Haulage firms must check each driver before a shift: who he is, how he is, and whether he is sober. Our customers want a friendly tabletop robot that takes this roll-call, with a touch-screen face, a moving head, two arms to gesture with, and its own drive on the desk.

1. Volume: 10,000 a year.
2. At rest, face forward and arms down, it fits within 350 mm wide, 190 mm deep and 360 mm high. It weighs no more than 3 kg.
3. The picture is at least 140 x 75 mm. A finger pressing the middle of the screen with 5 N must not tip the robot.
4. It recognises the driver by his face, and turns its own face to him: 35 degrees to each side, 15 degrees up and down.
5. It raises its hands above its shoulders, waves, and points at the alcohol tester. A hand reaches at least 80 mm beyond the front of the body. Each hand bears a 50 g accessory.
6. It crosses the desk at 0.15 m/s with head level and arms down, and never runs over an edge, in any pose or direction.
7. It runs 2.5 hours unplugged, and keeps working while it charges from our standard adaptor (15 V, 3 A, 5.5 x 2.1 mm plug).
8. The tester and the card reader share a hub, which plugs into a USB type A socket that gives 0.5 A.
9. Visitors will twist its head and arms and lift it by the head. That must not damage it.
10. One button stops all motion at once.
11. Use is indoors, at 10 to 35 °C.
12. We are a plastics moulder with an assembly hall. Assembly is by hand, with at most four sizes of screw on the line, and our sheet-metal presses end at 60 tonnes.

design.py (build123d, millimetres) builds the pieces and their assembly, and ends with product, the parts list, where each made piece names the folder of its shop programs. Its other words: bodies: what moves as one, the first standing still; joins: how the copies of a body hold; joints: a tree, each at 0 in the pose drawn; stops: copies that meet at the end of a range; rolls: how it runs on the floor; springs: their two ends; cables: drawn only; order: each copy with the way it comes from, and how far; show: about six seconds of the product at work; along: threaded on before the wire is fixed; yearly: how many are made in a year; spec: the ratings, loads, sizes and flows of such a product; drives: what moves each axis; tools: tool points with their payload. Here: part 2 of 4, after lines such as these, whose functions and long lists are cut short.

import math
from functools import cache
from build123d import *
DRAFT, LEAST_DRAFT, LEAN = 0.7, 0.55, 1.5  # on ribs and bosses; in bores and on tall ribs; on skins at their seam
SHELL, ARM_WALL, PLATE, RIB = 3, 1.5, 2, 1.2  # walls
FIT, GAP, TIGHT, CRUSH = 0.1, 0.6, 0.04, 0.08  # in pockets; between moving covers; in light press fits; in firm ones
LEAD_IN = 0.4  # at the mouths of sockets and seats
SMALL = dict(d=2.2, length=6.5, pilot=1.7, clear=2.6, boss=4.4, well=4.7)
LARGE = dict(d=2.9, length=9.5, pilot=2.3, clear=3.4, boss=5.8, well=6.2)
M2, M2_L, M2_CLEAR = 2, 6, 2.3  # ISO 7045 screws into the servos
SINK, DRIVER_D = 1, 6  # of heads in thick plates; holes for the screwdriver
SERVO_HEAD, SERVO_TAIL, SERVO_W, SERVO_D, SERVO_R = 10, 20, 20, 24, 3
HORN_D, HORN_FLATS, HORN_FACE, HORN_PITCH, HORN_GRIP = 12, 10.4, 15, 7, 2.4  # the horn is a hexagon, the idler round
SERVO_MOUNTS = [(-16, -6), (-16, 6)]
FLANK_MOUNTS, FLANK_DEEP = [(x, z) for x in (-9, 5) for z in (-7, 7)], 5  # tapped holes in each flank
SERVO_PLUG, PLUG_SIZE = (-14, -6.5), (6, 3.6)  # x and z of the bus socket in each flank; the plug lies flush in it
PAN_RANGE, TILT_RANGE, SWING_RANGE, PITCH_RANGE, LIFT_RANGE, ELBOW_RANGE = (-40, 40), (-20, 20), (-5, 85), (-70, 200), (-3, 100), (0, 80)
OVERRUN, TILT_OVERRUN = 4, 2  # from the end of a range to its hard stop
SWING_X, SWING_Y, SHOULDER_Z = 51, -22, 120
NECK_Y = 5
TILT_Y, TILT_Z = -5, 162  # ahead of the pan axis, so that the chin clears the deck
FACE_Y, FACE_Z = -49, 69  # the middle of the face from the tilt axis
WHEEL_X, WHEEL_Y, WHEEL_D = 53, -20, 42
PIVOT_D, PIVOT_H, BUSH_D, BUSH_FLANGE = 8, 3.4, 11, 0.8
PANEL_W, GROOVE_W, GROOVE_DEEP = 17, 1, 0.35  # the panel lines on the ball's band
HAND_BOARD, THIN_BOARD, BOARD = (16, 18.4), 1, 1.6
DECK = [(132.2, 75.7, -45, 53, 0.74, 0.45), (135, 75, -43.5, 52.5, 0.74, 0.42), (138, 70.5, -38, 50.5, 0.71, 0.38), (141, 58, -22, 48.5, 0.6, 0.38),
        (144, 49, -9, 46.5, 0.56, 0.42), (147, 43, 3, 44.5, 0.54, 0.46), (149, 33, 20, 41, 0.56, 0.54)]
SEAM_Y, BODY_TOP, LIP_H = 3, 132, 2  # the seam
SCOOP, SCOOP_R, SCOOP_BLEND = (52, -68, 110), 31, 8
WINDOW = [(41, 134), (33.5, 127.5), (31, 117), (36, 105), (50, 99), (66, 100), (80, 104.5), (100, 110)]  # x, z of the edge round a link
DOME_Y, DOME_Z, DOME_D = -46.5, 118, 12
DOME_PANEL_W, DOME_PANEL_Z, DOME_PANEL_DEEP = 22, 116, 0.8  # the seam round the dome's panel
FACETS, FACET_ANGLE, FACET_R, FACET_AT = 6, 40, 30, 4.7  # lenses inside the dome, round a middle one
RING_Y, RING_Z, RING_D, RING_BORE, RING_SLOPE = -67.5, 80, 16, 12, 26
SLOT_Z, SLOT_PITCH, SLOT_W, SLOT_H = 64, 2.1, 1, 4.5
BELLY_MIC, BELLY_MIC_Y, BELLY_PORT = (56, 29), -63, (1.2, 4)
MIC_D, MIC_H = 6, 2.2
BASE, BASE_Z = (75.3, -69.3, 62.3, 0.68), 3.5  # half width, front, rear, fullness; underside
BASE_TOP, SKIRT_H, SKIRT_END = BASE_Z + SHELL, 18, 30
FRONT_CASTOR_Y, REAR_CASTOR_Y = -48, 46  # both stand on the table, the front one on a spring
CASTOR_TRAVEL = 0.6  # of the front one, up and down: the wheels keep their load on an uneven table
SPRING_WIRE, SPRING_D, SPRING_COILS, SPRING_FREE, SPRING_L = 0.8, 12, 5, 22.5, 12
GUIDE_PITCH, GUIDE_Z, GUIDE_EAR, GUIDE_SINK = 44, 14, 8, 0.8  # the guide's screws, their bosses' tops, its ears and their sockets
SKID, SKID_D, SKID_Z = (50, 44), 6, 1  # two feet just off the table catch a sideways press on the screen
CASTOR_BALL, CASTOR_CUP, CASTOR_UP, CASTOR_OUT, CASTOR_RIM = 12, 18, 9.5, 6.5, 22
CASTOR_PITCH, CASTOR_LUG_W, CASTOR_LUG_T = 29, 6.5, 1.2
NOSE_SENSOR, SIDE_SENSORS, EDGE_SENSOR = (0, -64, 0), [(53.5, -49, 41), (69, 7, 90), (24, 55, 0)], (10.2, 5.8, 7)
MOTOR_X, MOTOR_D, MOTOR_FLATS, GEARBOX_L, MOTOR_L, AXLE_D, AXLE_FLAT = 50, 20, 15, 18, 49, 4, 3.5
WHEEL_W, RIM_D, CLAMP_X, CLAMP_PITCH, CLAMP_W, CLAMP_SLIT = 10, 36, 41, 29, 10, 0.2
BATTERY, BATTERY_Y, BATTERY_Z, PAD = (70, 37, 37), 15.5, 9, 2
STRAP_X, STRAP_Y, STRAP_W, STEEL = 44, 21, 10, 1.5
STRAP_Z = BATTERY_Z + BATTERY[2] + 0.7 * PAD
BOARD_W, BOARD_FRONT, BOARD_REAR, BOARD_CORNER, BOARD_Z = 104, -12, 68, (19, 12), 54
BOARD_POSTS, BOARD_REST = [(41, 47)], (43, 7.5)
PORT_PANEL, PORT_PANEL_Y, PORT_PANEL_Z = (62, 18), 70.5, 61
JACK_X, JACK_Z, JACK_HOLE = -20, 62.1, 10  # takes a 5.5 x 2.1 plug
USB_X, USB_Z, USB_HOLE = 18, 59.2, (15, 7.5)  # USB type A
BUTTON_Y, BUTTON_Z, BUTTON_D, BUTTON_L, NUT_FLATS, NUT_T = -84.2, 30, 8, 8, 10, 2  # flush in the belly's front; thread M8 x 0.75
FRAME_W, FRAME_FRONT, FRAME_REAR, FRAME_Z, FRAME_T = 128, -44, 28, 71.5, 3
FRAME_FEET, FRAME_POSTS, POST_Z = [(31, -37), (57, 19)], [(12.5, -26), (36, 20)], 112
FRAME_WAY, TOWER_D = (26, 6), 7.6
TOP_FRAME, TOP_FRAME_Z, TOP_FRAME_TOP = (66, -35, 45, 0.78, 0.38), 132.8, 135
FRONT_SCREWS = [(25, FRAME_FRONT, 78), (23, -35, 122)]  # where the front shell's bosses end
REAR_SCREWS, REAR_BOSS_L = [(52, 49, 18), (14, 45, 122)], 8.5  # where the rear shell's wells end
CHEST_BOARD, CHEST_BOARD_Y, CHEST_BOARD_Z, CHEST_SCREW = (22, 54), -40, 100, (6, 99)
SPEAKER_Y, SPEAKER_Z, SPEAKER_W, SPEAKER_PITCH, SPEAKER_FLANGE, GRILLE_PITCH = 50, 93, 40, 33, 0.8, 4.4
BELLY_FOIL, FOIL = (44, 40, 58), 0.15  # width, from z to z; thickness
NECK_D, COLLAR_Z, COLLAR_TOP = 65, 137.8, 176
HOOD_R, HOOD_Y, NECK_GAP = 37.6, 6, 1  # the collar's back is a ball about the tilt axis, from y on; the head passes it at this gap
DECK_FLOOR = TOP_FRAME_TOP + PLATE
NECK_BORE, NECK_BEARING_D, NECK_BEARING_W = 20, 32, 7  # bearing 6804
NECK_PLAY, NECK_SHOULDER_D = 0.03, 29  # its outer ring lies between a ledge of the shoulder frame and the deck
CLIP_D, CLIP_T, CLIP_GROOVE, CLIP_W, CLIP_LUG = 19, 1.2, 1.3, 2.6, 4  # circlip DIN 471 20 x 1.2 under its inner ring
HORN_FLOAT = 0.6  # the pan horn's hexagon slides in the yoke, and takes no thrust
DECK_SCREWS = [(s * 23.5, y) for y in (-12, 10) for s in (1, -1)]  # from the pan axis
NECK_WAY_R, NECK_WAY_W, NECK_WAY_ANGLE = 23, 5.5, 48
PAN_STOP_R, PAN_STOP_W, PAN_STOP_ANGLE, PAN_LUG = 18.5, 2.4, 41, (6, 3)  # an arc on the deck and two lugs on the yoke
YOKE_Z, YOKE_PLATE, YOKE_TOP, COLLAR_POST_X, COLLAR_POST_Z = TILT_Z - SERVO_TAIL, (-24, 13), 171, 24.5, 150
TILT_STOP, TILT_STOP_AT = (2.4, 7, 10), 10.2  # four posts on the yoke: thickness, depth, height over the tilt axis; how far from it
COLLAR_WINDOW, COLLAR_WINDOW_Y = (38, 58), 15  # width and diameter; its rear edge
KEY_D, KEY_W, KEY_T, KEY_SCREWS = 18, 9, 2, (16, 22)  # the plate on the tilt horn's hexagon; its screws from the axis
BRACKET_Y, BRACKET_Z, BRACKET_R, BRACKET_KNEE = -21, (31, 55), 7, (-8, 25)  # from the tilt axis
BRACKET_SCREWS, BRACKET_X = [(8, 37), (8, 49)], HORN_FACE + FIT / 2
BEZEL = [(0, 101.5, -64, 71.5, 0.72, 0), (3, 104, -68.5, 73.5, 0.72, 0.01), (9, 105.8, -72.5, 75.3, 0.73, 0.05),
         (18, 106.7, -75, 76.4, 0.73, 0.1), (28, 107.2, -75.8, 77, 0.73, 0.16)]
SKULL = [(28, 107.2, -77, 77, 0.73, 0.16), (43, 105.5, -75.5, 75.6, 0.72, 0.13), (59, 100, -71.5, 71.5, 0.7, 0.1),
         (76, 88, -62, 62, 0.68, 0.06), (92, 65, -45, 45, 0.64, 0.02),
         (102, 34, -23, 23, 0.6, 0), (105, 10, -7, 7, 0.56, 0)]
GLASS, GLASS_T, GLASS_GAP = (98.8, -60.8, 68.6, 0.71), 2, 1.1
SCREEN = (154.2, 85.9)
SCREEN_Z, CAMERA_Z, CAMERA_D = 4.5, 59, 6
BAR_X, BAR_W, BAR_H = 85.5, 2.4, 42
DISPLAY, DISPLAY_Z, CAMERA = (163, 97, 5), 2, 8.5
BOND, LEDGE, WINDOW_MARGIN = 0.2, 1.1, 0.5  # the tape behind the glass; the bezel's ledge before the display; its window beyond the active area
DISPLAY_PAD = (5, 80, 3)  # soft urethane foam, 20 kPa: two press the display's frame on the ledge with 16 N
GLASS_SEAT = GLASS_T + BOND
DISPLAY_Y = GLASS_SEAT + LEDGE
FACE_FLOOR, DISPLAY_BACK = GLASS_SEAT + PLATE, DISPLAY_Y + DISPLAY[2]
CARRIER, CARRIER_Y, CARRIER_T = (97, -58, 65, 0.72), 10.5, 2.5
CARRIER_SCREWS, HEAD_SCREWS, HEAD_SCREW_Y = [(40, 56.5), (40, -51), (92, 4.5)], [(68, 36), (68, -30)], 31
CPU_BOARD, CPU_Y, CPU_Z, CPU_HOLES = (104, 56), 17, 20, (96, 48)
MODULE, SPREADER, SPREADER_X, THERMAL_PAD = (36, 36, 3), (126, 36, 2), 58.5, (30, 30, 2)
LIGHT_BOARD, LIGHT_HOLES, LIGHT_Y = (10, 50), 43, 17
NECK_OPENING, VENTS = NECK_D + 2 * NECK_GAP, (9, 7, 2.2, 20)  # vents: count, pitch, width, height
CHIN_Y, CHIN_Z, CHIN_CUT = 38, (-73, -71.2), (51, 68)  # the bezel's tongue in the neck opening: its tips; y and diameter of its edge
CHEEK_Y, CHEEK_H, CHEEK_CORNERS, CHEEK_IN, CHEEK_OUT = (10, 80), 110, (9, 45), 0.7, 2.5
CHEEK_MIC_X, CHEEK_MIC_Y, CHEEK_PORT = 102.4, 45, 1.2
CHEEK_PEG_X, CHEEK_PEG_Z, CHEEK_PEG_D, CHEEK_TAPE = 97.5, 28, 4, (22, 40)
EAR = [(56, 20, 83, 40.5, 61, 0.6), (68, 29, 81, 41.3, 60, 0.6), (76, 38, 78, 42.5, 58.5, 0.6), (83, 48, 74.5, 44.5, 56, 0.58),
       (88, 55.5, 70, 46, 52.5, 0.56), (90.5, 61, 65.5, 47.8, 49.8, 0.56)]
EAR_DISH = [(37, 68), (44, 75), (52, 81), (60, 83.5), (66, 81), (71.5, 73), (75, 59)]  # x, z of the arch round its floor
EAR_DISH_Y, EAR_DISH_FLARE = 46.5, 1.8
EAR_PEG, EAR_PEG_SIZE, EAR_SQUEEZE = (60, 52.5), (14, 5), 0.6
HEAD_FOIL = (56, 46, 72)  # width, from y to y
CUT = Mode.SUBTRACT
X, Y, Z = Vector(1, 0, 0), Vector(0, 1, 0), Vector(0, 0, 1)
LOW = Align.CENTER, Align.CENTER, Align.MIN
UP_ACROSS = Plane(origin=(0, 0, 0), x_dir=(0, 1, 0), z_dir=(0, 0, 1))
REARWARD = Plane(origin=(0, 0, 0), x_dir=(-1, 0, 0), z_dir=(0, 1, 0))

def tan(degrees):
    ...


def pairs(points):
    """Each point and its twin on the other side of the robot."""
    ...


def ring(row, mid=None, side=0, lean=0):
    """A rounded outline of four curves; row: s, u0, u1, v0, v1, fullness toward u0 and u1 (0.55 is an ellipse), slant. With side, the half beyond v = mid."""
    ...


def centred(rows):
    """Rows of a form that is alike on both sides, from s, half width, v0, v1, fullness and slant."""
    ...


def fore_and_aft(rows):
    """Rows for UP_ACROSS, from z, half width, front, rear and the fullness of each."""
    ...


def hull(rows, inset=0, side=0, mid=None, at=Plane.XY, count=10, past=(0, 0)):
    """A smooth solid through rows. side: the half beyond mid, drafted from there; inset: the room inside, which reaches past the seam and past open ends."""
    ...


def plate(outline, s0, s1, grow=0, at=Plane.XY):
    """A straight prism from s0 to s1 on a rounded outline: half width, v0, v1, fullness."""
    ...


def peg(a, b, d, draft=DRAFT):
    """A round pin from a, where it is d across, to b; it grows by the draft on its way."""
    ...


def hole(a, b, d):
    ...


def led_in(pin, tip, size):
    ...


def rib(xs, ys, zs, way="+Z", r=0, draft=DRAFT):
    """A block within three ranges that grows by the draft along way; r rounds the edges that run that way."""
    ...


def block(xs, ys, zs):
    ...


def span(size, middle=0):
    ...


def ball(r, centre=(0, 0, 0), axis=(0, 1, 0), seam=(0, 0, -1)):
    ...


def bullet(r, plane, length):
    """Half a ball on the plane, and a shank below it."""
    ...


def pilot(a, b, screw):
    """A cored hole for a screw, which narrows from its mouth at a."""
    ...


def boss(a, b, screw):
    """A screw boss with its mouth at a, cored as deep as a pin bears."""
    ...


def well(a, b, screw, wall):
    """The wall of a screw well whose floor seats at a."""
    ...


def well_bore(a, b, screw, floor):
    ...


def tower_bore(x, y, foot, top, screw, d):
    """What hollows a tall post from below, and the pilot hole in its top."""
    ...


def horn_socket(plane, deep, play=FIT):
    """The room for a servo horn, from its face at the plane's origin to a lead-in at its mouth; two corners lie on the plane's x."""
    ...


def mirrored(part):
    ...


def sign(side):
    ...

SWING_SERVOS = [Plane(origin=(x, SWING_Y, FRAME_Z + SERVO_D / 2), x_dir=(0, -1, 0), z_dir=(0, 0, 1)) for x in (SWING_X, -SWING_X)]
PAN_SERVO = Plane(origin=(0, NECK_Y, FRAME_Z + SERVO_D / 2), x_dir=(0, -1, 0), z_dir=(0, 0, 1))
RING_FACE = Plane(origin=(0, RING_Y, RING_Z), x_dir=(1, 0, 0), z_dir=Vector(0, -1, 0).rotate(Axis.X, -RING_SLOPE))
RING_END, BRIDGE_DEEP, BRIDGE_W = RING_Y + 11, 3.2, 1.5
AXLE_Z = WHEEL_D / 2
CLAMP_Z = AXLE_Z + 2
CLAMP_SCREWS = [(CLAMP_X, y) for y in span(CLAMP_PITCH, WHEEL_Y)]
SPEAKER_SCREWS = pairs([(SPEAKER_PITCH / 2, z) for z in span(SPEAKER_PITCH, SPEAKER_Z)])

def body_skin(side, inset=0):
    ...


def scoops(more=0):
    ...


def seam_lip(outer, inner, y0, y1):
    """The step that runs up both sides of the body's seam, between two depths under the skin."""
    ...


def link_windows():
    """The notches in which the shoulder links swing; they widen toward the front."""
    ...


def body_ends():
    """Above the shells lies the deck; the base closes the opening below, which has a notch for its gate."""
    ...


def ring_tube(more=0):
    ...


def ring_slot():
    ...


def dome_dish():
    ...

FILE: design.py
def make_front_shell():
    """Chest and belly, with the scoops for the shoulder links and the dish of the power button."""
    far = -90
    posts = [boss((x, y, z), (x, far, z), LARGE) for x, y, z in pairs(FRONT_SCREWS)]
    posts += [boss((x, CHEST_BOARD_Y, z), (x, far, z), SMALL) for x, z in pairs([CHEST_SCREW])]
    posts += [peg((x, BELLY_MIC_Y, z), (x, far, z), MIC_D + 2.6).cut(peg((x, BELLY_MIC_Y, z), (x, far, z), MIC_D - 1, -DRAFT)) for x, z in pairs([BELLY_MIC])]
    posts.append(peg((0, DOME_Y + PLATE, DOME_Z), (0, DOME_Y - 14, DOME_Z), DOME_D + 5, 14))
    posts.append(rib(span(BRIDGE_W - 0.3), (RING_END - 1.5, far), span(RING_D + 6, RING_Z), "-Y"))  # carries the middle of the ring
    posts.append(peg((0, BUTTON_Y + SHELL, BUTTON_Z), (0, far, BUTTON_Z), BUTTON_D + 7, 25))  # backs the power button's dish
    with BuildPart() as shell:
        add(body_skin(-1).cut(*scoops()))
        fillet([edge for face in shell.faces().filter_by(GeomType.SPHERE) for edge in face.edges() if edge.geom_type == GeomType.BSPLINE], SCOOP_BLEND)
        add(body_skin(-1, SHELL).cut(*scoops(SHELL)).cut(*posts), mode=CUT)
        add([*link_windows(), *body_ends()], mode=CUT)
        add(seam_lip(SHELL / 2, SHELL + 1, SEAM_Y + 1, SEAM_Y - LIP_H - 0.2), mode=CUT)
        with BuildSketch(Plane.XZ, mode=Mode.PRIVATE) as panel:
            with Locations((0, DOME_PANEL_Z + 15)):
                SlotCenterToCenter(30, DOME_PANEL_W, rotation=90)
                SlotCenterToCenter(30, DOME_PANEL_W - 2 * GROOVE_W, rotation=90, mode=CUT)
        add(extrude(panel.sketch, amount=70, mode=Mode.PRIVATE).cut(body_skin(-1, DOME_PANEL_DEEP)), mode=CUT)
        add([dome_dish(), hole((0, DOME_Y + 5, DOME_Z), (0, DOME_Y - 5, DOME_Z), DOME_D + 0.3),
             peg((0, DOME_Y + PLATE, DOME_Z), (0, DOME_Y + 8, DOME_Z), DOME_D + 4.4), ring_slot()], mode=CUT)
        with BuildSketch(Plane.XZ.offset(60)):
            with Locations([(n * SLOT_PITCH, SLOT_Z - 0.3 * n * n) for n in range(-2, 3)]):
                Rectangle(SLOT_W, SLOT_H)
            with Locations(pairs([BELLY_MIC])):
                SlotOverall(*BELLY_PORT[::-1], rotation=90)
        extrude(amount=30, mode=CUT)
        add([hole((x, BELLY_MIC_Y + 1, z), (x, BELLY_MIC_Y - MIC_H, z), MIC_D + FIT) for x, z in pairs([BELLY_MIC])], mode=CUT)
        add([peg((0, BUTTON_Y, BUTTON_Z), (0, BUTTON_Y - 5, BUTTON_Z), BUTTON_D + 4, 25),
             hole((0, BUTTON_Y - 1, BUTTON_Z), (0, BUTTON_Y + SHELL + 1, BUTTON_Z), BUTTON_D + 3 * FIT)], mode=CUT)
    return shell.part


def port_recess(inset=0):
    return rib(span(PORT_PANEL[0] + 2 * inset), (PORT_PANEL_Y - inset, 90), span(PORT_PANEL[1] + 2 * inset, PORT_PANEL_Z), "+Y", 4 + inset, 3)


def rear_wells():
    return [well_bore((x, y, z), (x, 90, z), LARGE, PLATE) for x, y, z in pairs(REAR_SCREWS)]


def make_rear_shell():
    """The back, with the loudspeaker's grille and the panel for supply and USB."""
    far, cone = 90, SPEAKER_W - 0.5
    posts = [well((x, y, z), (x, far, z), LARGE, ARM_WALL) for x, y, z in pairs(REAR_SCREWS)]
    posts += [boss((x, SPEAKER_Y, z), (x, far, z), SMALL) for x, z in SPEAKER_SCREWS]
    posts.append(peg((0, SPEAKER_Y + 0.5, SPEAKER_Z), (0, far, SPEAKER_Z),
                     cone + 3.2).cut(peg((0, SPEAKER_Y, SPEAKER_Z), (0, far, SPEAKER_Z), cone + 0.8, -DRAFT)))
    with BuildPart() as shell:
        add(body_skin(1))
        add(body_skin(1, SHELL).cut(*posts, port_recess(PLATE)), mode=CUT)
        add([lip & block((-100, 100), (-9, 9), (0, WINDOW[-3][1])) for lip in seam_lip(SHELL / 2 + FIT, SHELL - 0.3, SEAM_Y + 1, SEAM_Y - LIP_H)])
        add([*body_ends(), *rear_wells(), port_recess()], mode=CUT)
        with BuildSketch(Plane.XZ.offset(-SPEAKER_Y - 2)):
            for n in range(-3, 4):
                with Locations((n * GRILLE_PITCH, SPEAKER_Z)):
                    SlotOverall(2 * round(math.sqrt(17 ** 2 - (n * GRILLE_PITCH) ** 2)), 2, rotation=90)
            with Locations((JACK_X, JACK_Z)):
                Circle(JACK_HOLE / 2)
            with Locations((USB_X, USB_Z)):
                RectangleRounded(*USB_HOLE, 0.8)
        extrude(amount=-40, mode=CUT)
    return shell.part


@cache
def deck_skin(inset=0):
    return hull(fore_and_aft(DECK), inset, at=UP_ACROSS, count=10, past=(0.5, 0))


def neck_well(more=0):
    return peg((0, NECK_Y, DECK_FLOOR - more), (0, NECK_Y, 155), NECK_D + 2 * (GAP + more), 1)


def neck_way():
    """The arc in which the neck's cable swings."""
    with BuildSketch(mode=Mode.PRIVATE) as way:
        with BuildLine(mode=Mode.PRIVATE) as arc:
            CenterArc((0, NECK_Y), NECK_WAY_R, 90 - NECK_WAY_ANGLE, 2 * NECK_WAY_ANGLE)
        SlotArc(arc.wire(), NECK_WAY_W)
    return way.sketch


def make_deck():
    """The shoulders' cover; its floor inside the collar holds the neck bearing down, and stops the pan beyond its range."""
    way = neck_way()
    with BuildPart() as deck:
        add(deck_skin())
        add(deck_skin(PLATE).cut(neck_well(PLATE)), mode=CUT)
        add(neck_well(), mode=CUT)
        with BuildSketch():
            add(way)
            with Locations((0, NECK_Y)):
                Circle(NECK_SHOULDER_D / 2)
                with Locations(DECK_SCREWS):
                    Circle(SMALL["clear"] / 2)
        extrude(amount=DECK_FLOOR + 1, mode=CUT)
        with BuildSketch(Plane(origin=(0, NECK_Y, DECK_FLOOR))):
            Circle(PAN_STOP_R + PAN_STOP_W / 2)
            Circle(PAN_STOP_R - PAN_STOP_W / 2, mode=CUT)
            Polygon((0, 0), (-30 * tan(PAN_STOP_ANGLE), -30), (30 * tan(PAN_STOP_ANGLE), -30), align=None, mode=Mode.INTERSECT)
        extrude(amount=YOKE_Z - PLATE - GAP - DECK_FLOOR, taper=DRAFT)
    return deck.part


def base_towers():
    """x, y, top, screw and diameter of each hollow post on the base."""
    towers = [(x, y, FRAME_Z - FRAME_T, LARGE, TOWER_D) for x, y in pairs(FRAME_FEET)]
    towers += [(x, y, BOARD_Z, SMALL, TOWER_D - 1) for x, y in pairs(BOARD_POSTS)]
    return towers + [(x, y, STRAP_Z, SMALL, TOWER_D - 1) for x, y in pairs([(STRAP_X, STRAP_Y)])]


def castor_recesses():
    """From below: the room for the rear castor's flange, lugs and cup, and the pilot holes of its screws."""
    y, seat = REAR_CASTOR_Y, CASTOR_OUT
    rooms = [peg((0, y, seat), (0, y, 0), CASTOR_RIM + 1, LEAN), peg((0, y, seat + 6.2), (0, y, 0), CASTOR_CUP + 2 * FIT)]
    rooms.append(rib(span(CASTOR_PITCH + CASTOR_LUG_W + 1), span(CASTOR_LUG_W + 1, y), (seat, 0), "-Z", 3, LEAN))
    return rooms + [pilot((x, y, seat), (x, y, seat + SMALL["length"]), SMALL) for x in span(CASTOR_PITCH)]


def front_castor_well():
    """From above: the hole for the front castor's rim, and the recess that catches its lugs when the robot is lifted."""
    y, floor = FRONT_CASTOR_Y, CASTOR_OUT - CASTOR_LUG_T - CASTOR_TRAVEL
    lugs = rib(span(CASTOR_PITCH + CASTOR_LUG_W + 1), span(CASTOR_LUG_W + 1, y), (floor, BASE_TOP + 1), r=3, draft=LEAN)
    return [peg((0, y, BASE_Z - 1), (0, y, BASE_TOP + 1), CASTOR_RIM + 0.8), lugs]


def rear_lug(x, y, z, root):
    """An upright on the base or the shoulder frame, with a boss for the rear shell."""
    way, back = sign(root - z), y - REAR_BOSS_L
    wall = rib(span(10, x), (back - PLATE, back), (z + math.copysign(4.5, z - root), root), way + "Z")
    webs = [rib(span(RIB, x + s * 4), (back - 7, back - 1), (z, root), way + "Z") for s in (1, -1)]
    return wall.fuse(peg((x, y, z), (x, back - 1, z), LARGE["boss"]), *webs).cut(pilot((x, y, z), (x, back - 3, z), LARGE))


def skirt(inset, draft):
    """What lies within a face of the wall that stiffens the floor's edge."""
    half, front, rear, k = BASE
    rows = [(z, half - less, front + less, rear - less, k) for z, less in ((BASE_TOP - 1, inset), (BASE_TOP + SKIRT_H, inset - SKIRT_H * tan(draft)))]
    return Solid.make_loft([ring(row) for row in centred(rows)], ruled=True)


def edge_sensor_places():
    spots = [NOSE_SENSOR] + [(s * x, y, s * turn) for x, y, turn in SIDE_SENSORS for s in (1, -1)]
    return [Pos(x, y, BASE_TOP) * Rot(0, 0, turn) for x, y, turn in spots]


def make_base():
    """The floor, with cradles for the wheel motors and the battery, sockets for castors and edge sensors, and posts."""
    root, rear, (length, width, _) = BASE_TOP - 1, REAR_CASTOR_Y, BATTERY
    with BuildPart() as base:
        add(plate(BASE, BASE_Z, BASE_TOP))
        add(skirt(0.2, -DRAFT).cut(skirt(0.2 + SHELL, DRAFT), rib((-90, 90), (SKIRT_END, 90), (0, 40))))
        add([peg((x, y, top), (x, y, root), d) for x, y, top, _, d in base_towers()])
        add([rib(span(a, x), span(b, y), (BOARD_Z, root), "-Z", draft=LEAST_DRAFT) for x, y in pairs([BOARD_REST]) for a, b in ((RIB, 7), (5, RIB))])
        add([rear_lug(*at, root) for at in pairs(REAR_SCREWS[:1])])
        add([hole((0, rear, root), (0, rear, CASTOR_OUT + PLATE), CASTOR_RIM + 4.6), peg((0, rear, CASTOR_OUT + 6), (0, rear, root), CASTOR_CUP + 3.6)])
        add(rib(span(CASTOR_PITCH + CASTOR_LUG_W + 4.6), span(CASTOR_LUG_W + 4.6, rear), (CASTOR_OUT + PLATE, root), "-Z", 5))
        add([peg((x, rear, CASTOR_OUT + SMALL["length"] + RIB), (x, rear, root), SMALL["boss"]) for x in span(CASTOR_PITCH)])
        add([boss((x, FRONT_CASTOR_Y, GUIDE_Z), (x, FRONT_CASTOR_Y, root), SMALL) for x in span(GUIDE_PITCH)])
        for s in (1, -1):
            across, gearbox = span(MOTOR_D + 3, WHEEL_Y), MOTOR_X - GEARBOX_L
            add([rib(span(ARM_WALL, s * x), across, (AXLE_Z - 1, root), "-Z") for x in (gearbox + 3, MOTOR_X - 3)])
            add([rib(span(ARM_WALL, s * x), span(MOTOR_FLATS + 6, WHEEL_Y), (AXLE_Z + 4, root), "-Z") for x in (gearbox - 1.1, gearbox - 18)])
            add(rib(span(ARM_WALL, s * (MOTOR_X + 1.1)), span(14, WHEEL_Y), (AXLE_Z - 4.5, root), "-Z"))
            add(rib(span(PLATE, s * (WHEEL_X + WHEEL_W + 2.8)), span(6, WHEEL_Y), (AXLE_Z + 3, root), "-Z"))  # keeps the wheel on its shaft
            add([boss((s * x, y, CLAMP_Z - CLAMP_SLIT), (s * x, y, root), SMALL) for x, y in CLAMP_SCREWS])
            add([rib(span(ARM_WALL, s * x), span(width + 6, BATTERY_Y), (BATTERY_Z + 12, root), "-Z") for x in (16, 30)])
            add(rib((s * (length / 2 - 3), s * (length / 2 + 3)), span(ARM_WALL, BATTERY_Y + 14), (BATTERY_Z + 12, root), "-Z"))
            add(hole((s * gearbox, WHEEL_Y, AXLE_Z), (s * (MOTOR_X + FIT), WHEEL_Y, AXLE_Z), MOTOR_D), mode=CUT)
            add(rib((s * 8, s * gearbox), span(MOTOR_FLATS + FIT, WHEEL_Y), (AXLE_Z - MOTOR_D / 2 - FIT, 30), draft=LEAST_DRAFT), mode=CUT)
            add(block((s * (WHEEL_X - 0.8), s * (WHEEL_X + WHEEL_W + 1.5)), span(34, WHEEL_Y), (0, 9)), mode=CUT)
        for at in edge_sensor_places():
            socket = lambda more: [span(size + more) for size in EDGE_SENSOR[:2]]
            add(at * rib(*socket(2.6), (3, -1), "-Z"))
            add([at * rib(*socket(2 * FIT), (0, SKIRT_H + 1), draft=LEAST_DRAFT), at * block(*socket(-2), (-SHELL - 1, 1))], mode=CUT)
        for x, y in pairs([SKID]):
            tip = (x, y, SKID_Z)
            add(led_in(peg(tip, (x, y, BASE_Z + 1), SKID_D), tip, 0.6).cut(peg((x, y, BASE_Z), (x, y, 0), SKID_D - 2 * ARM_WALL - 0.4)))
        add(rib(span(length + FIT), span(width + FIT, BATTERY_Y), (BATTERY_Z, 30), draft=LEAST_DRAFT), mode=CUT)
        add([*castor_recesses(), *front_castor_well()], mode=CUT)
        add([tower_bore(x, y, BASE_Z, top, screw, d) for x, y, top, screw, d in base_towers()], mode=CUT)
    return base.part


SPRING_Z = CASTOR_OUT + CASTOR_UP


def make_castor_guide():
    """The front castor's cup slides in it against its spring, until the cup's rim meets its mouth."""
    mouth, step, roof, ear = CASTOR_OUT + CASTOR_TRAVEL, SPRING_Z + 2 * CASTOR_TRAVEL, SPRING_Z + SPRING_L, GUIDE_Z - GUIDE_SINK
    bore, pocket = CASTOR_CUP / 2 + FIT, SPRING_D / 2 + 0.3
    with BuildPart() as guide:
        with BuildSketch(Plane.XY.offset(ear)):
            SlotCenterToCenter(GUIDE_PITCH, GUIDE_EAR)
            Circle(bore + ARM_WALL, mode=CUT)
            with GridLocations(GUIDE_PITCH, 0, 2, 1):
                Circle(SMALL["clear"] / 2, mode=CUT)
        extrude(amount=GUIDE_SINK + PLATE)
        with BuildSketch(Plane.XZ):
            Polygon((bore + 0.4, mouth), (bore + 1.8, mouth), (bore + 1.9, ear + 0.3), (bore + 1.8, step + PLATE), (pocket + 1.9, step + PLATE),
                    (pocket + 1.7, roof + PLATE), (0, roof + PLATE), (0, roof), (pocket, roof), (pocket + 0.2, step), (bore, step),
                    (bore + 0.1, mouth + 0.3), align=None)
        revolve(axis=Axis.Z)
        with Locations([(x, 0, ear) for x in span(GUIDE_PITCH)]):
            Cylinder(SMALL["boss"] / 2 + FIT, GUIDE_SINK, align=LOW, mode=CUT)
    return guide.part


def make_castor_spring():
    with BuildPart() as spring:
        Cylinder(SPRING_D / 2, SPRING_L, align=LOW)
        Cylinder(SPRING_D / 2 - SPRING_WIRE, SPRING_L, align=LOW, mode=CUT)
    return spring.part


def make_motor_clamp():
    """A saddle over the gearbox, about the axle."""
    with BuildPart() as clamp:
        with BuildSketch(Plane.YZ):
            Circle(MOTOR_D / 2 + PLATE)
            with Locations((0, CLAMP_Z - AXLE_Z + PLATE / 2)):
                Rectangle(CLAMP_PITCH + 6, PLATE)
            Circle(MOTOR_D / 2, mode=CUT)
        extrude(amount=CLAMP_W / 2, both=True)
        add(rib(span(CLAMP_W), (-20, 20), (CLAMP_Z - AXLE_Z, 14), draft=-DRAFT), mode=Mode.INTERSECT)
        with GridLocations(0, CLAMP_PITCH, 1, 2):
            Cylinder(SMALL["clear"] / 2, 20, mode=CUT)
    return clamp.part


@cache
def make_wheel_hub():
    """A rim on a web, with a D bore for the 4 mm motor shaft."""
    with BuildPart() as hub:
        with BuildSketch(Plane.XZ):
            r, web = RIM_D / 2, span(PLATE, WHEEL_W / 2)
            Polygon((0, 0), (3.4, 0), (3.5, web[0]), (r - 2, web[0]), (r - 1.9, 0), (r - 0.1, 0),
                    (r, WHEEL_W / 2), (r - 0.1, WHEEL_W), (r - 1.9, WHEEL_W), (r - 2, web[1]),
                    (3.5, web[1]), (3.4, WHEEL_W + 1), (0, WHEEL_W + 1), align=None)
        revolve(axis=Axis.Z)
        with PolarLocations(RIM_D / 4 + 1, 5):
            Cylinder(3, 2 * WHEEL_W, mode=CUT)
        with BuildSketch():
            Circle((AXLE_D - TIGHT) / 2)
            with Locations((0, AXLE_FLAT)):
                Rectangle(AXLE_D, AXLE_D, mode=CUT)
        extrude(amount=WHEEL_W + 1, mode=CUT)
    return hub.part


def make_tyre():
    with BuildPart() as tyre:
        with BuildSketch(Plane.XZ):
            r = RIM_D / 2
            Polygon((r - 0.1, 0), (WHEEL_D / 2 - 0.1, 0), (WHEEL_D / 2, WHEEL_W / 2),
                    (WHEEL_D / 2 - 0.1, WHEEL_W), (r - 0.1, WHEEL_W), (r, WHEEL_W / 2), align=None)
        revolve(axis=Axis.Z)
        fillet([group.sort_by(SortBy.RADIUS)[-1] for group in tyre.edges().filter_by(GeomType.CIRCLE).group_by(Axis.Z)[::2]], 1.2)
    return tyre.part


def make_battery_strap():
    with BuildPart() as bar:
        with BuildSketch():
            RectangleRounded(2 * STRAP_X + STRAP_W, STRAP_W + 4, 2)
            with GridLocations(2 * STRAP_X, 0, 2, 1):
                Circle(SMALL["clear"] / 2, mode=CUT)
        extrude(amount=STEEL)
    return bar.part


def soft_pad(length, width, thickness):
    with BuildPart() as pad:
        with BuildSketch():
            RectangleRounded(length, width, 2)
        extrude(amount=thickness)
    return pad.part


def make_battery_pad():
    return soft_pad(BATTERY[0] - 10, STRAP_W, PAD)


def servo_screw_sinks():
    return [at * hole((x, y, SINK - SERVO_D / 2 - FRAME_T), (x, y, -20), SMALL["well"]) for at in (PAN_SERVO, *SWING_SERVOS) for x, y in SERVO_MOUNTS]


def make_chest_frame():
    """The shelf that carries the pan and swing servos, and the posts for the shoulder frame."""
    under, depth, middle = FRAME_Z - FRAME_T, FRAME_REAR - FRAME_FRONT, (FRAME_REAR + FRAME_FRONT) / 2
    with BuildPart() as frame:
        with BuildSketch(Plane.XY.offset(FRAME_Z)):
            with Locations((0, middle)):
                RectangleRounded(FRAME_W, depth, 10)
        extrude(amount=-FRAME_T - PLATE)
        with BuildSketch(Plane.XY.offset(under)):
            with Locations((0, middle)):
                RectangleRounded(FRAME_W - 3, depth - 3, 8.5)
        extrude(amount=-PLATE, mode=CUT)
        for at in (PAN_SERVO, *SWING_SERVOS):
            pocket = lambda more, draft: rib((-SERVO_TAIL - more, SERVO_HEAD + more), span(SERVO_W + 2 * more),
                                             (-SERVO_D / 2, -SERVO_D / 2 + 3), r=SERVO_R + more, draft=draft)
            add(at * pocket(ARM_WALL + FIT, -DRAFT).cut(pocket(FIT, DRAFT)))
            add([at * hole((x, y, 0), (x, y, -20), d) for x, y, d in [(0, 0, HORN_D + 1.5), *((*mount, M2_CLEAR) for mount in SERVO_MOUNTS)]], mode=CUT)
        add(servo_screw_sinks(), mode=CUT)
        add([rib(span(ARM_WALL, x), span(6, y), (BOARD_Z + BOARD + 0.3, under + 1)) for x, y in pairs([BOARD_REST])])  # keep the board's front edge down
        add([peg((x, y, POST_Z), (x, y, under + 1), TOWER_D) for x, y in pairs(FRAME_POSTS)])
        add([tower_bore(x, y, under, POST_Z, LARGE, TOWER_D) for x, y in pairs(FRAME_POSTS)], mode=CUT)
        for x, y, z in pairs(FRONT_SCREWS[:1]):
            add(rib(span(8, x), (y + 0.1, y + SHELL), (z + 4, under + 1), "-Z"))
            add(hole((x, y - 1, z), (x, y + 4, z), LARGE["clear"]), mode=CUT)
        with BuildSketch():
            with Locations(pairs(FRAME_FEET)):
                Circle(LARGE["clear"] / 2)
            with Locations(pairs([(STRAP_X, STRAP_Y)])):
                Circle(DRIVER_D / 2)
            with Locations(pairs([FRAME_WAY])):
                RectangleRounded(16, 18, 4)
        extrude(amount=FRAME_Z, mode=CUT)
    return frame.part


NECK_SEAT = TOP_FRAME_TOP - NECK_BEARING_W

def shoulder_frame_hollows():
    """The bearing's seat with its lead-in, and the four screw wells."""
    d = NECK_BEARING_D + NECK_PLAY
    seat = hole((0, NECK_Y, NECK_SEAT), (0, NECK_Y, TOP_FRAME_TOP + 1), d).fuse(peg((0, NECK_Y, TOP_FRAME_TOP - GAP), (0, NECK_Y, TOP_FRAME_TOP + 1), d, 30))
    return [seat, *(well_bore((x, y, POST_Z), (x, y, TOP_FRAME_TOP + 1), LARGE, PLATE) for x, y in pairs(FRAME_POSTS))]


def make_shoulder_frame():
    """The plate over the links: it holds their pivot bushes, and the neck bearing on a ledge."""
    root, ledge, way = TOP_FRAME_Z + 1, NECK_SEAT - PLATE, neck_way()
    with BuildPart() as frame:
        extrude(UP_ACROSS * Face(ring(*fore_and_aft([(TOP_FRAME_Z, *TOP_FRAME)]))), amount=TOP_FRAME_TOP - TOP_FRAME_Z, dir=(0, 0, 1))
        with Locations(pairs([(SWING_X, SWING_Y, TOP_FRAME_Z)])):
            Cylinder(BUSH_D / 2 + 2.2, TOP_FRAME_TOP - TOP_FRAME_Z, align=LOW)
            Cylinder(BUSH_D / 2, 10, mode=CUT)
        add(peg((0, NECK_Y, ledge), (0, NECK_Y, root), NECK_BEARING_D + 4.4))
        add([well((x, y, POST_Z - ARM_WALL), (x, y, root), LARGE, 1.8) for x, y in pairs(FRAME_POSTS)])
        add([hole((x, y, POST_Z - 3), (x, y, POST_Z), TOWER_D + 0.2) for x, y in pairs(FRAME_POSTS)], mode=CUT)
        add([peg((x, NECK_Y + y, TOP_FRAME_TOP - SMALL["length"]), (x, NECK_Y + y, root), SMALL["boss"]) for x, y in DECK_SCREWS])
        add([rear_lug(*at, root) for at in pairs(REAR_SCREWS[1:])])
        for x, y, z in pairs(FRONT_SCREWS[1:]):
            add(rib(span(8, x), (y + 0.15, y + SHELL), (z - 4, TOP_FRAME_TOP - 0.5)))
            add(hole((x, y - 1, z), (x, y + 4, z), LARGE["clear"]), mode=CUT)
        add(shoulder_frame_hollows(), mode=CUT)
        with BuildSketch():
            add(way)
            with Locations((0, NECK_Y)):
                Circle(NECK_SHOULDER_D / 2)
                with Locations(DECK_SCREWS):
                    Circle(SMALL["pilot"] / 2)
        extrude(amount=TOP_FRAME_TOP, mode=CUT)
    return frame.part


def make_sensor_dome():
    """The infrared lens: seven facets inside it focus on the sensor, 9.5 away. Its skirt stands on the chest board."""
    ways = [Z] + [Z.rotate(Axis.Y, FACET_ANGLE).rotate(Axis.Z, 30 + 360 * n / FACETS) for n in range(FACETS)]
    r, skirt = DOME_D / 2, CHEST_BOARD_Y - DOME_Y
    with BuildPart() as dome:
        with BuildSketch(Plane.XZ):
            with BuildLine():
                Polyline((r, 0), (r, -PLATE), (r + 2, -PLATE), (r + 2, -PLATE - 1), (r + 0.2, -PLATE - 1), (r + 0.1, -skirt), (r - 0.7, -skirt), (r - 0.9, 0))
                RadiusArc((r - 0.9, 0), (0, r - 0.9), 0.9 - r)
                Line((0, r - 0.9), (0, r))
                RadiusArc((0, r), (r, 0), r)
            make_face()
        revolve(axis=Axis.Z)
        for way in ways:
            across = way.cross(X)
            add(ball(FACET_R, way * (FACET_AT + FACET_R), across, way) & ball(r - 0.5, axis=across, seam=-way))
    return dome.part


def make_ring_light_guide():
    with BuildPart() as guide:
        add(ring_tube(-2 * FIT) & RING_FACE * block((-20, 20), (-20, 20), (-20, 0)))
        add(rib(span(BRIDGE_W + 0.4), (-80, -50), (60, 100), "+Y") & RING_FACE * block((-20, 20), (-20, 20), (-20, -BRIDGE_DEEP)), mode=CUT)
    return guide.part


def circuit_board(size, thickness, holes, corner=1.5):
    with BuildPart() as board:
        with BuildSketch():
            RectangleRounded(*size, corner)
            with Locations(holes):
                Circle(SMALL["clear"] / 2, mode=CUT)
        extrude(amount=thickness)
    return board.part


CHEST_HOLES = pairs([(CHEST_SCREW[0], CHEST_SCREW[1] - CHEST_BOARD_Z)])
POWER_OUTLINE = [(-BOARD_W / 2, BOARD_FRONT), (BOARD_W / 2, BOARD_FRONT), (BOARD_W / 2, BOARD_REAR - BOARD_CORNER[1]),
                 (BOARD_W / 2 - BOARD_CORNER[0], BOARD_REAR),
                 (BOARD_CORNER[0] - BOARD_W / 2, BOARD_REAR), (-BOARD_W / 2, BOARD_REAR - BOARD_CORNER[1])]


def make_chest_board():
    return circuit_board(CHEST_BOARD, BOARD, CHEST_HOLES)


def make_motion_board():
    with BuildPart() as board:
        with BuildSketch():
            Polygon(*POWER_OUTLINE, align=None)
            with Locations(pairs(BOARD_POSTS)):
                Circle(SMALL["clear"] / 2, mode=CUT)
        extrude(amount=BOARD)
    return board.part


def make_belly_touch_foil():
    with BuildPart() as foil:
        add(block(span(BELLY_FOIL[0]), (-90, -60), BELLY_FOIL[1:]) & body_skin(-1, SHELL + 0.02))
        add(body_skin(-1, SHELL + 0.02 + FOIL), mode=CUT)
    return foil.part


# Neck: drawn about the pan axis, at its height over the table

TILT_SERVO = Plane(origin=(0, TILT_Y, TILT_Z), x_dir=Z.rotate(Axis.X, DRAFT), z_dir=X)  # it leans with the draft of the wall that it is screwed to
YOKE_FOOT = FRAME_Z + SERVO_D / 2 + HORN_FACE
YOKE_SCREWS = [TILT_SERVO.from_local_coords((x, SERVO_W / 2 + PLATE, z)) for x, z in FLANK_MOUNTS]


def yoke_bore():
    return peg((0, 0, YOKE_FOOT + HORN_FLOAT + PLATE), (0, 0, YOKE_Z + 1), 13.6, 1.8)


def tilt_stops():
    """Posts before and behind the bracket's legs; the legs' edges lie flat on their slopes just beyond each end of the tilt."""
    thick, deep, high = TILT_STOP
    leg = Face(Wire.make_polygon([(-30, y, z) for y, z, _ in bracket_leg()]))
    ends = [Pos(0, TILT_Y, TILT_Z) * Rot(-end - math.copysign(TILT_OVERRUN, end), 0, 0) * Solid.extrude(leg, 60 * X) for end in TILT_RANGE]
    posts = []
    for x, y in pairs([(BRACKET_X + STEEL / 2, y) for y in span(2 * TILT_STOP_AT + deep, TILT_Y)]):
        web = span(ARM_WALL, TILT_Y + math.copysign(TILT_STOP_AT + RIB, y - TILT_Y))
        posts.append(rib(span(thick, x), span(deep, y), (TILT_Z + high, YOKE_Z - 1), "-Z").cut(*ends))
        posts.append(rib((x, math.copysign(SERVO_D / 2 - 1, x)), web, (TILT_Z + (3 if y < TILT_Y else -12), YOKE_Z - 1), "-Z"))
    return posts


def yoke_screw_holes(far=5):
    return [hole(at + (PLATE + 1) * Y, at - Y, M2_CLEAR).fuse(hole(at, at - far * Y, SMALL["well"])) for at in YOKE_SCREWS]


def make_neck_yoke():
    """The spindle from the pan servo through the neck bearing; the tilt servo stands in its pocket and is screwed to its front wall."""
    groove, root, r, floor = NECK_SEAT - CLIP_GROOVE, YOKE_Z - 1, (NECK_BORE + TIGHT) / 2, YOKE_Z - 0.3
    front, rear, rim = TILT_Y - SERVO_W / 2, TILT_Y + SERVO_W / 2 + 0.4, TILT_Z - BRACKET_R - 4
    with BuildPart() as yoke:
        with BuildSketch(Plane.XZ):
            Polygon((0, YOKE_FOOT - HORN_GRIP), (r - 1.4, YOKE_FOOT - HORN_GRIP), (r - 0.06, groove),
                    (CLIP_D / 2, groove), (CLIP_D / 2, NECK_SEAT), (r - 0.1, NECK_SEAT), (r, NECK_SEAT + LEAD_IN),
                    (r, TOP_FRAME_TOP), (r + 1.4, TOP_FRAME_TOP), (r + 1.5, root), (0, root), align=None)
        revolve(axis=Axis.Z)
        with BuildSketch(Plane.XY.offset(YOKE_Z)):
            with Locations((0, sum(YOKE_PLATE) / 2)):
                RectangleRounded(SERVO_D + 12, YOKE_PLATE[1] - YOKE_PLATE[0], 1.5)
            SlotCenterToCenter(2 * COLLAR_POST_X, 9)
        extrude(amount=-PLATE)
        add(rib(span(SERVO_D + 3.4), (front - PLATE, rear + ARM_WALL), (rim, root), "-Z"))
        add(rib(span(SERVO_D - 0.6), (front - PLATE - 0.3, front + 1), (YOKE_TOP, root), "-Z"))
        add([rib(span(RIB, x), (YOKE_PLATE[0] + 2, front - 1), (TILT_Z + 2, root), "-Z") for x in (0, *span(SERVO_D - 2.6))])
        add(tilt_stops())
        gusset = rib(span(RIB), (1 - r, GAP - NECK_SHOULDER_D / 2), (TOP_FRAME_TOP + 3 * FIT, root))
        add([gusset.rotate(Axis.Z, angle) for angle in (-90, 0, 90)])  # they stiffen the plate, clear of outer ring and deck
        add([rib(span(PAN_LUG[0], x), span(PAN_LUG[1]), (DECK_FLOOR + GAP, root)) for x in span(2 * PAN_STOP_R)])
        add([boss((x, 0, COLLAR_POST_Z), (x, 0, root), SMALL) for x in span(2 * COLLAR_POST_X)])
        add(rib(span(SERVO_D + 2 * FIT), (front + (TILT_Z - floor) * tan(DRAFT), rear), (floor, YOKE_TOP + 1)), mode=CUT)
        add([yoke_bore(), *yoke_screw_holes()], mode=CUT)
        add(rib(span(4.4 - 2 * SERVO_PLUG[1]), span(5, rear + 1), (YOKE_Z, TILT_Z)), mode=CUT)  # for the servo's plug
        add(horn_socket(Plane(origin=(0, 0, YOKE_FOOT + HORN_FLOAT), x_dir=(1, 0, 0), z_dir=(0, 0, -1)), HORN_GRIP + HORN_FLOAT, FIT / 2), mode=CUT)
    return yoke.part


def make_horn_key():
    """A steel lever on the tilt horn's hexagon, screwed to the bracket's leg: it carries the head's torque."""
    with BuildPart() as key:
        with BuildSketch() as outline:
            Circle(KEY_D / 2)
            SlotCenterPoint((0, KEY_SCREWS[1] / 2), (0, KEY_SCREWS[1]), KEY_W)
            fillet(outline.vertices().filter_by_position(Axis.Y, KEY_W / 2, KEY_D / 2), KEY_T)
            RegularPolygon((HORN_FLATS + FIT) / 2, 6, major_radius=False, mode=CUT)
            with Locations([(0, y) for y in KEY_SCREWS]):
                Circle(M2 / 2, mode=CUT)
        extrude(amount=KEY_T)
    return key.part


def collar_skin(inset=0):
    """A cup whose back rises to a hood, a ball about the tilt axis: the head's rim keeps its distance from it at any tilt."""
    r, top = HOOD_R - inset, TILT_Z + HOOD_R + 1
    cup = peg((0, 0, COLLAR_Z - bool(inset)), (0, 0, top), NECK_D - 2 * inset, -DRAFT)
    front = rib((-40, 40), (-40, HOOD_Y + inset), (COLLAR_TOP - inset, top), draft=LEAN)
    return (cup & bullet(r, Plane(origin=(0, TILT_Y, TILT_Z), x_dir=(0, -1, 0), z_dir=(0, 0, 1)), 40)).cut(front)


def collar_wells():
    return [well_bore((x, 0, COLLAR_POST_Z), (x, 0, COLLAR_TOP + 1), SMALL, ARM_WALL) for x in span(2 * COLLAR_POST_X)]


def collar_window():
    """The way out for bracket and harness."""
    (width, d), low, top = COLLAR_WINDOW, COLLAR_TOP - 2 * PLATE, TILT_Z + HOOD_R + 1
    return rib(span(width), (-d, COLLAR_WINDOW_Y), (low, top), r=3, draft=LEAN) & hole((0, 0, low), (0, 0, top), d)


def make_neck_collar():
    with BuildPart() as collar:
        add(collar_skin())
        add(collar_skin(PLATE).cut(*(well((x, 0, COLLAR_POST_Z), (x, 0, COLLAR_TOP), SMALL, RIB) for x in span(2 * COLLAR_POST_X))), mode=CUT)
        add(collar_wells(), mode=CUT)
        add(collar_window(), mode=CUT)
    return collar.part


LEG_HOLES = [(y, 0) for y in span(HORN_PITCH)] + [(0, z) for z in KEY_SCREWS]


def bracket_leg():
    """The outline of a leg about the tilt axis, from the bend on: y, z and the radius of each corner."""
    bend, (low, high) = BRACKET_Y + 2 * STEEL, BRACKET_Z
    return [(bend, low, 0), (bend + 3, low, 1), (*BRACKET_KNEE, 6), (-BRACKET_R, -BRACKET_R, BRACKET_R - 0.5),
            (BRACKET_R, -BRACKET_R, BRACKET_R - 0.5), (BRACKET_R, 20, 10), (bend + 8, high, 4), (bend, high, 0)]


def make_tilt_bracket():
    """A steel U from the tilt servo's horn and idler to the display carrier."""
    with BuildPart() as bracket:
        with BuildSketch(Plane.XY.offset(BRACKET_Z[0])) as channel:
            for more, mode in ((STEEL, Mode.ADD), (0, CUT)):
                with Locations((0, BRACKET_Y + STEEL - more + 10)):
                    RectangleRounded(2 * (BRACKET_X + more), 20, STEEL + more, mode=mode)
            with Locations((0, BRACKET_Y + 2 * STEEL + 20)):
                Rectangle(60, 40, mode=CUT)
        extrude(channel.sketch, amount=BRACKET_Z[1] - BRACKET_Z[0])
        with BuildSketch(Plane.YZ.offset(BRACKET_X), Plane.YZ.offset(-BRACKET_X - STEEL)) as legs:
            Polygon(*(corner[:2] for corner in bracket_leg()), align=None)
            for y, z, r in bracket_leg():
                if r:
                    fillet(legs.vertices().sort_by_distance((y, z, 0))[0], r)
            with Locations(LEG_HOLES):
                Circle(M2_CLEAR / 2, mode=CUT)
        extrude(legs.sketch, amount=STEEL, dir=(1, 0, 0))
        add([hole((x, BRACKET_Y - 1, z), (x, BRACKET_Y + 3, z), SMALL["clear"]) for x, z in pairs(BRACKET_SCREWS)], mode=CUT)
    return bracket.part


# Head: drawn from the middle of the face, y rearward

CARRIER_BACK = CARRIER_Y + CARRIER_T
SPREADER_Y = CPU_Y + BOARD + MODULE[2] + 0.8 * THERMAL_PAD[2]
CPU_SCREWS = pairs([(CPU_HOLES[0] / 2, z) for z in span(CPU_HOLES[1], CPU_Z)])
LIGHT_SCREWS = pairs([(BAR_X, z) for z in span(LIGHT_HOLES, SCREEN_Z)])
BRACKET_BOSSES = pairs([(x, z - FACE_Z) for x, z in BRACKET_SCREWS])


@cache
def bezel_skin(inset=0):
    return hull(centred(BEZEL), inset, at=REARWARD, count=8, past=(0, 0.5))


@cache
def skull_skin(inset=0):
    return hull(centred(SKULL), inset, at=REARWARD, count=12, past=(0.5, 0))


def head_lip(outer, inner, y0, y1):
    """The step round the head's seam, between two depths under the bezel's skin."""
    s, half, low, high, k, slant = BEZEL[-1]
    outlines = [REARWARD * ring((s + y0, inset - half, half - inset, low + inset, high - inset, k, k, slant)) for inset in (outer, inner)]
    return Solid.extrude(Face(outlines[0], outlines[1:]), (0, y1 - y0, 0))


def neck_opening():
    """A slot for the collar, which ends in a ball about the tilt axis."""
    r, axis = HOOD_R + NECK_GAP, Plane(origin=(0, -FACE_Y, -FACE_Z), x_dir=(0, 0, 1), z_dir=(0, 1, 0))
    return bullet(r, axis, -FACE_Y) & rib(span(NECK_OPENING), (r + 1 - FACE_Y, -1), (-90, -45), "-Y", draft=LEAST_DRAFT)


def display_opening():
    """The display's pocket behind the ledge, and the window for its active area."""
    pocket = block(span(DISPLAY[0] + 2 * FIT), (DISPLAY_Y, FACE_FLOOR), span(DISPLAY[1] + 2 * FIT, DISPLAY_Z))
    return pocket.fuse(block(span(SCREEN[0] + 2 * WINDOW_MARGIN), (GLASS_T, FACE_FLOOR), span(SCREEN[1] + 2 * WINDOW_MARGIN, SCREEN_Z))).clean()


def chin():
    """The tongue that closes the head shell's neck opening in front of the collar, and its root on the bezel's wall."""
    (y, d), (rim, _, low, _, _, slant) = CHIN_CUT, BEZEL[-1]
    blade = rib(span(NECK_OPENING - 2 * FIT), (CHIN_Y, 0), (-80, CHIN_Z[1]), "-Y", draft=LEAST_DRAFT).cut(hole((0, y, -90), (0, y, -60), d))
    return blade.cut(rib((-50, 50), (rim + slant * low - 0.5, CHIN_Y + 1), (-90, CHIN_Z[0]), "+Y", draft=LEAST_DRAFT))


def face_windows():
    """For the light bars and the camera."""
    with BuildSketch(Plane.XZ, mode=Mode.PRIVATE) as windows:
        with Locations(pairs([(BAR_X, SCREEN_Z)])):
            SlotOverall(BAR_H, BAR_W, rotation=90)
        with Locations((0, CAMERA_Z)):
            Circle(CAMERA_D / 2 + FIT)
    return [Solid.extrude(face, FACE_FLOOR * Y) for face in windows.sketch.faces()]


def make_bezel():
    """The black front of the head: the glass lies on its floor, all round, and the display behind a ledge of that floor."""
    room, (width, height, _) = block((-120, 120), (FACE_FLOOR, 60), (-90, 90)), DISPLAY
    frame = [rib(span(RIB, x), (FACE_FLOOR + 3, 0), span(12, z), "-Y") for x, z in pairs([(width / 2 + FIT + 0.7, DISPLAY_Z + dz) for dz in (-36, 36)])]
    frame += [rib(span(30, x), (FACE_FLOOR + 3, 0), span(RIB, z), "-Y") for x, z in pairs([(20, z) for z in span(height + 2 * FIT + 1.4, DISPLAY_Z)])]
    frame.append(rib(span(CAMERA + 2.6), (FACE_FLOOR + 3, 0), span(CAMERA + 2.6, CAMERA_Z),
                     "-Y").cut(block(span(CAMERA + FIT), (0, 20), span(CAMERA + FIT, CAMERA_Z))))
    frame += [boss((x, CARRIER_Y, z), (x, 0, z), SMALL) for x, z in pairs(CARRIER_SCREWS)]
    with BuildPart() as bezel:
        add(bezel_skin())
        add((bezel_skin(SHELL) & room).cut(*frame), mode=CUT)
        add(chin() & (bezel_skin(SHELL / 2).fuse(block((-50, 50), (12, CHIN_Y + 1), (CHIN_Z[0] - 0.5, 0)))))
        add(head_lip(SHELL / 2 + FIT, SHELL - 0.3, -0.5, LIP_H).cut(block(span(NECK_OPENING + 2 * PLATE), (0, CHIN_Y), (-90, 0))))
        add(plate(GLASS, -1, GLASS_SEAT, GLASS_GAP, REARWARD), mode=CUT)
        add([display_opening(), *face_windows()], mode=CUT)
    return bezel.part


def head_wells():
    return [well_bore((x, HEAD_SCREW_Y, z), (x, 110, z), LARGE, PLATE) for x, z in pairs(HEAD_SCREWS)]


def cheek_sockets(s):
    sockets = (0, MIC_D + FIT), (CHEEK_PEG_Z, CHEEK_PEG_D), (-CHEEK_PEG_Z, CHEEK_PEG_D)
    return [hole((s * 95, CHEEK_MIC_Y, z), (s * 130, CHEEK_MIC_Y, z), d) for z, d in sockets]


def ear_peg(s, top, more=0):
    (x, y), (length, width) = EAR_PEG, EAR_PEG_SIZE
    return rib(span(length + more, s * x), span(width + more, y), (61, top), r=(width + more) / 2 - 0.2, draft=0)


def make_head_shell():
    """The white back of the head."""
    count, pitch, width, height = VENTS
    wells = [well((x, HEAD_SCREW_Y, z), (x, 110, z), LARGE, ARM_WALL) for x, z in pairs(HEAD_SCREWS)]
    with BuildPart() as shell:
        add(skull_skin())
        add(skull_skin(SHELL).cut(*wells), mode=CUT)
        add([head_lip(SHELL / 2, SHELL + 1, -1, LIP_H + 0.2), neck_opening(), *head_wells()], mode=CUT)
        add([*cheek_sockets(1), *cheek_sockets(-1), ear_peg(1, 90), ear_peg(-1, 90)], mode=CUT)
        with BuildSketch(Plane.XZ.offset(-90)):
            with GridLocations(pitch, 0, count, 1):
                SlotOverall(height, width, rotation=90)  # vents
        extrude(amount=-30, mode=CUT)
    return shell.part


@cache
def cheek_skin(proud):
    return hull(centred(BEZEL[1:] + SKULL[1:5]), -proud, at=REARWARD, count=12)


def cheek_outline(grow=0):
    with BuildSketch(Plane.YZ.offset(50), mode=Mode.PRIVATE) as outline:
        with Locations((sum(CHEEK_Y) / 2, 0)):
            Rectangle(CHEEK_Y[1] - CHEEK_Y[0] + 2 * grow, CHEEK_H + 2 * grow)
        for end, r in zip((0, -1), CHEEK_CORNERS):
            fillet(outline.vertices().group_by(Axis.X)[end], r + grow)
    return Solid.extrude(outline.sketch.face(), (70, 0, 0))


@cache
def make_left_cheek():
    """The white panel over the side of the head. Two pegs find the shell, and its port lies over the microphone."""
    outline = cheek_outline()
    ends = lambda x, z: ((x, CHEEK_MIC_Y, z), (112, CHEEK_MIC_Y, z))
    pegs = [peg(*ends(CHEEK_PEG_X, z), CHEEK_PEG_D - 0.4).cut(peg(*ends(CHEEK_PEG_X, z), CHEEK_PEG_D - 2 * RIB, -DRAFT)) for z in span(2 * CHEEK_PEG_Z)]
    with BuildPart() as cheek:
        add(outline & cheek_skin(CHEEK_OUT))
        add(cheek_skin(CHEEK_IN).cut(*pegs), mode=CUT)
        add(hole((90, CHEEK_MIC_Y, 0), (120, CHEEK_MIC_Y, 0), CHEEK_PORT), mode=CUT)
    return cheek.part


def make_right_cheek():
    return mirrored(make_left_cheek())


@cache
def make_left_cheek_tape():
    """Foam tape between cheek and shell: it holds the cheek and seals round the microphone."""
    with BuildPart() as tape:
        add(block((90, 115), span(CHEEK_TAPE[0], CHEEK_MIC_Y), span(CHEEK_TAPE[1])) & cheek_skin(CHEEK_IN))
        add([skull_skin(), hole((90, CHEEK_MIC_Y, 0), (115, CHEEK_MIC_Y, 0), MIC_D + 1)], mode=CUT)
    return tape.part


def make_right_cheek_tape():
    return mirrored(make_left_cheek_tape())


def ear_dish():
    """The arched recess in an ear's front; it widens from its floor."""
    middle, wires = Vector(EAR_PEG[0], 0, sum(z for _, z in EAR_DISH) / len(EAR_DISH)), []
    for y, grow in ((EAR_DISH_Y, 1), (EAR_DISH_Y - 30, EAR_DISH_FLARE)):
        arch = [middle + (Vector(x, 0, z) - middle) * grow + y * Y for x, z in EAR_DISH]
        wires.append(Wire([Edge.make_spline(arch), Edge.make_line(arch[-1], arch[0])]))
    return Solid.make_loft(wires, ruled=True)


@cache
def make_left_ear():
    with BuildPart() as ear:
        add(hull(EAR, count=9))
        add(ear_dish(), mode=CUT)
        add(skull_skin(-FIT / 2).cut(ear_peg(1, 80, EAR_SQUEEZE)), mode=CUT)
    return ear.part


def make_right_ear():
    return mirrored(make_left_ear())


def make_face_light_guide():
    """A blade that leads the light board's light to the glass, between the bezel and the carrier."""
    with BuildPart() as guide:
        with BuildSketch():
            SlotOverall(BAR_H - FIT, BAR_W - FIT, rotation=90)
        extrude(amount=-PLATE)
        add(rib(span(BAR_W + 0.6), span(BAR_H + 2), (0, CARRIER_Y - FACE_FLOOR), r=1, draft=-DRAFT))
    return guide.part


def carrier_sinks():
    return [hole((x, CARRIER_BACK - SINK / 2, z), (x, CARRIER_BACK + 1, z), SMALL["well"]) for x, z in pairs(CARRIER_SCREWS)]


def make_display_carrier():
    """The head's chassis: it holds the display in the bezel and carries the boards, the tilt bracket and the head shell."""
    bosses = [(x, BRACKET_Y - FACE_Y, z, SMALL) for x, z in BRACKET_BOSSES] + [(x, HEAD_SCREW_Y, z, LARGE) for x, z in pairs(HEAD_SCREWS)]
    bosses += [(x, CPU_Y, z, SMALL) for x, z in CPU_SCREWS] + [(x, LIGHT_Y, z, SMALL)
        for x, z in LIGHT_SCREWS] + [(x, SPREADER_Y, CPU_Z, SMALL) for x in span(2 * SPREADER_X)]
    root = CARRIER_Y + 1
    with BuildPart() as carrier:
        add(plate(CARRIER, CARRIER_Y, CARRIER_BACK, at=REARWARD))
        add([rib(span(2 * HEAD_SCREWS[0][0] - 3), (CARRIER_BACK + 3, root), span(RIB, z), "-Y") for _, z in HEAD_SCREWS])
        add([rib(span(RIB, x), (CARRIER_BACK + 3, root), (HEAD_SCREWS[1][1] + 1.5, HEAD_SCREWS[0][1] - 1.5), "-Y") for x in span(2 * HEAD_SCREWS[0][0])])
        add([rib(span(RIB, x), (BRACKET_Y - FACE_Y - 2, root), (BRACKET_BOSSES[0][1] - 7, BRACKET_BOSSES[2][1] + 7), "-Y")
             for x in span(2 * BRACKET_SCREWS[0][0])])
        add([peg((x, y, z), (x, root, z), screw["boss"]) for x, y, z, screw in bosses])
        add([pilot((x, y, z), (x, max(y - 8 * screw["pilot"], CARRIER_Y - 1), z), screw) for x, y, z, screw in bosses], mode=CUT)
        with BuildSketch(Plane.XZ):
            with Locations(pairs(CARRIER_SCREWS)):
                Circle(SMALL["clear"] / 2)
            with Locations(pairs([(BAR_X, SCREEN_Z)])):
                RectangleRounded(BAR_W + 2, LIGHT_HOLES - 8, 1)
            with Locations((24, -43), (-24, -43)):
                RectangleRounded(22, 6, 2)  # for the flat cables of display and touch panel
            with Locations((9.5, CAMERA_Z - 2)):
                RectangleRounded(8, 6, 2)  # for the camera's flat cable
        extrude(amount=-CARRIER_BACK - 1, mode=CUT)
        add(carrier_sinks(), mode=CUT)
    return carrier.part


def make_display_pad():
    return soft_pad(DISPLAY_PAD[1], DISPLAY_PAD[0], DISPLAY_PAD[2])


def make_heat_spreader():
    with BuildPart() as spreader:
        with BuildSketch():
            RectangleRounded(*SPREADER[:2], 4)
            with GridLocations(2 * SPREADER_X, 0, 2, 1):
                Circle(SMALL["clear"] / 2, mode=CUT)
        extrude(amount=SPREADER[2])
    return spreader.part


def make_processor_board():
    return circuit_board(CPU_BOARD, BOARD, [(x, z - CPU_Z) for x, z in CPU_SCREWS])


def make_face_light_board():
    return circuit_board(LIGHT_BOARD, THIN_BOARD, [(0, y) for y in span(LIGHT_HOLES)])


def make_head_touch_foil():
    with BuildPart() as foil:
        add(block(span(HEAD_FOIL[0]), HEAD_FOIL[1:], (40, 90)) & skull_skin(SHELL + 0.02))
        add(skull_skin(SHELL + 0.02 + FOIL), mode=CUT)
    return foil.part
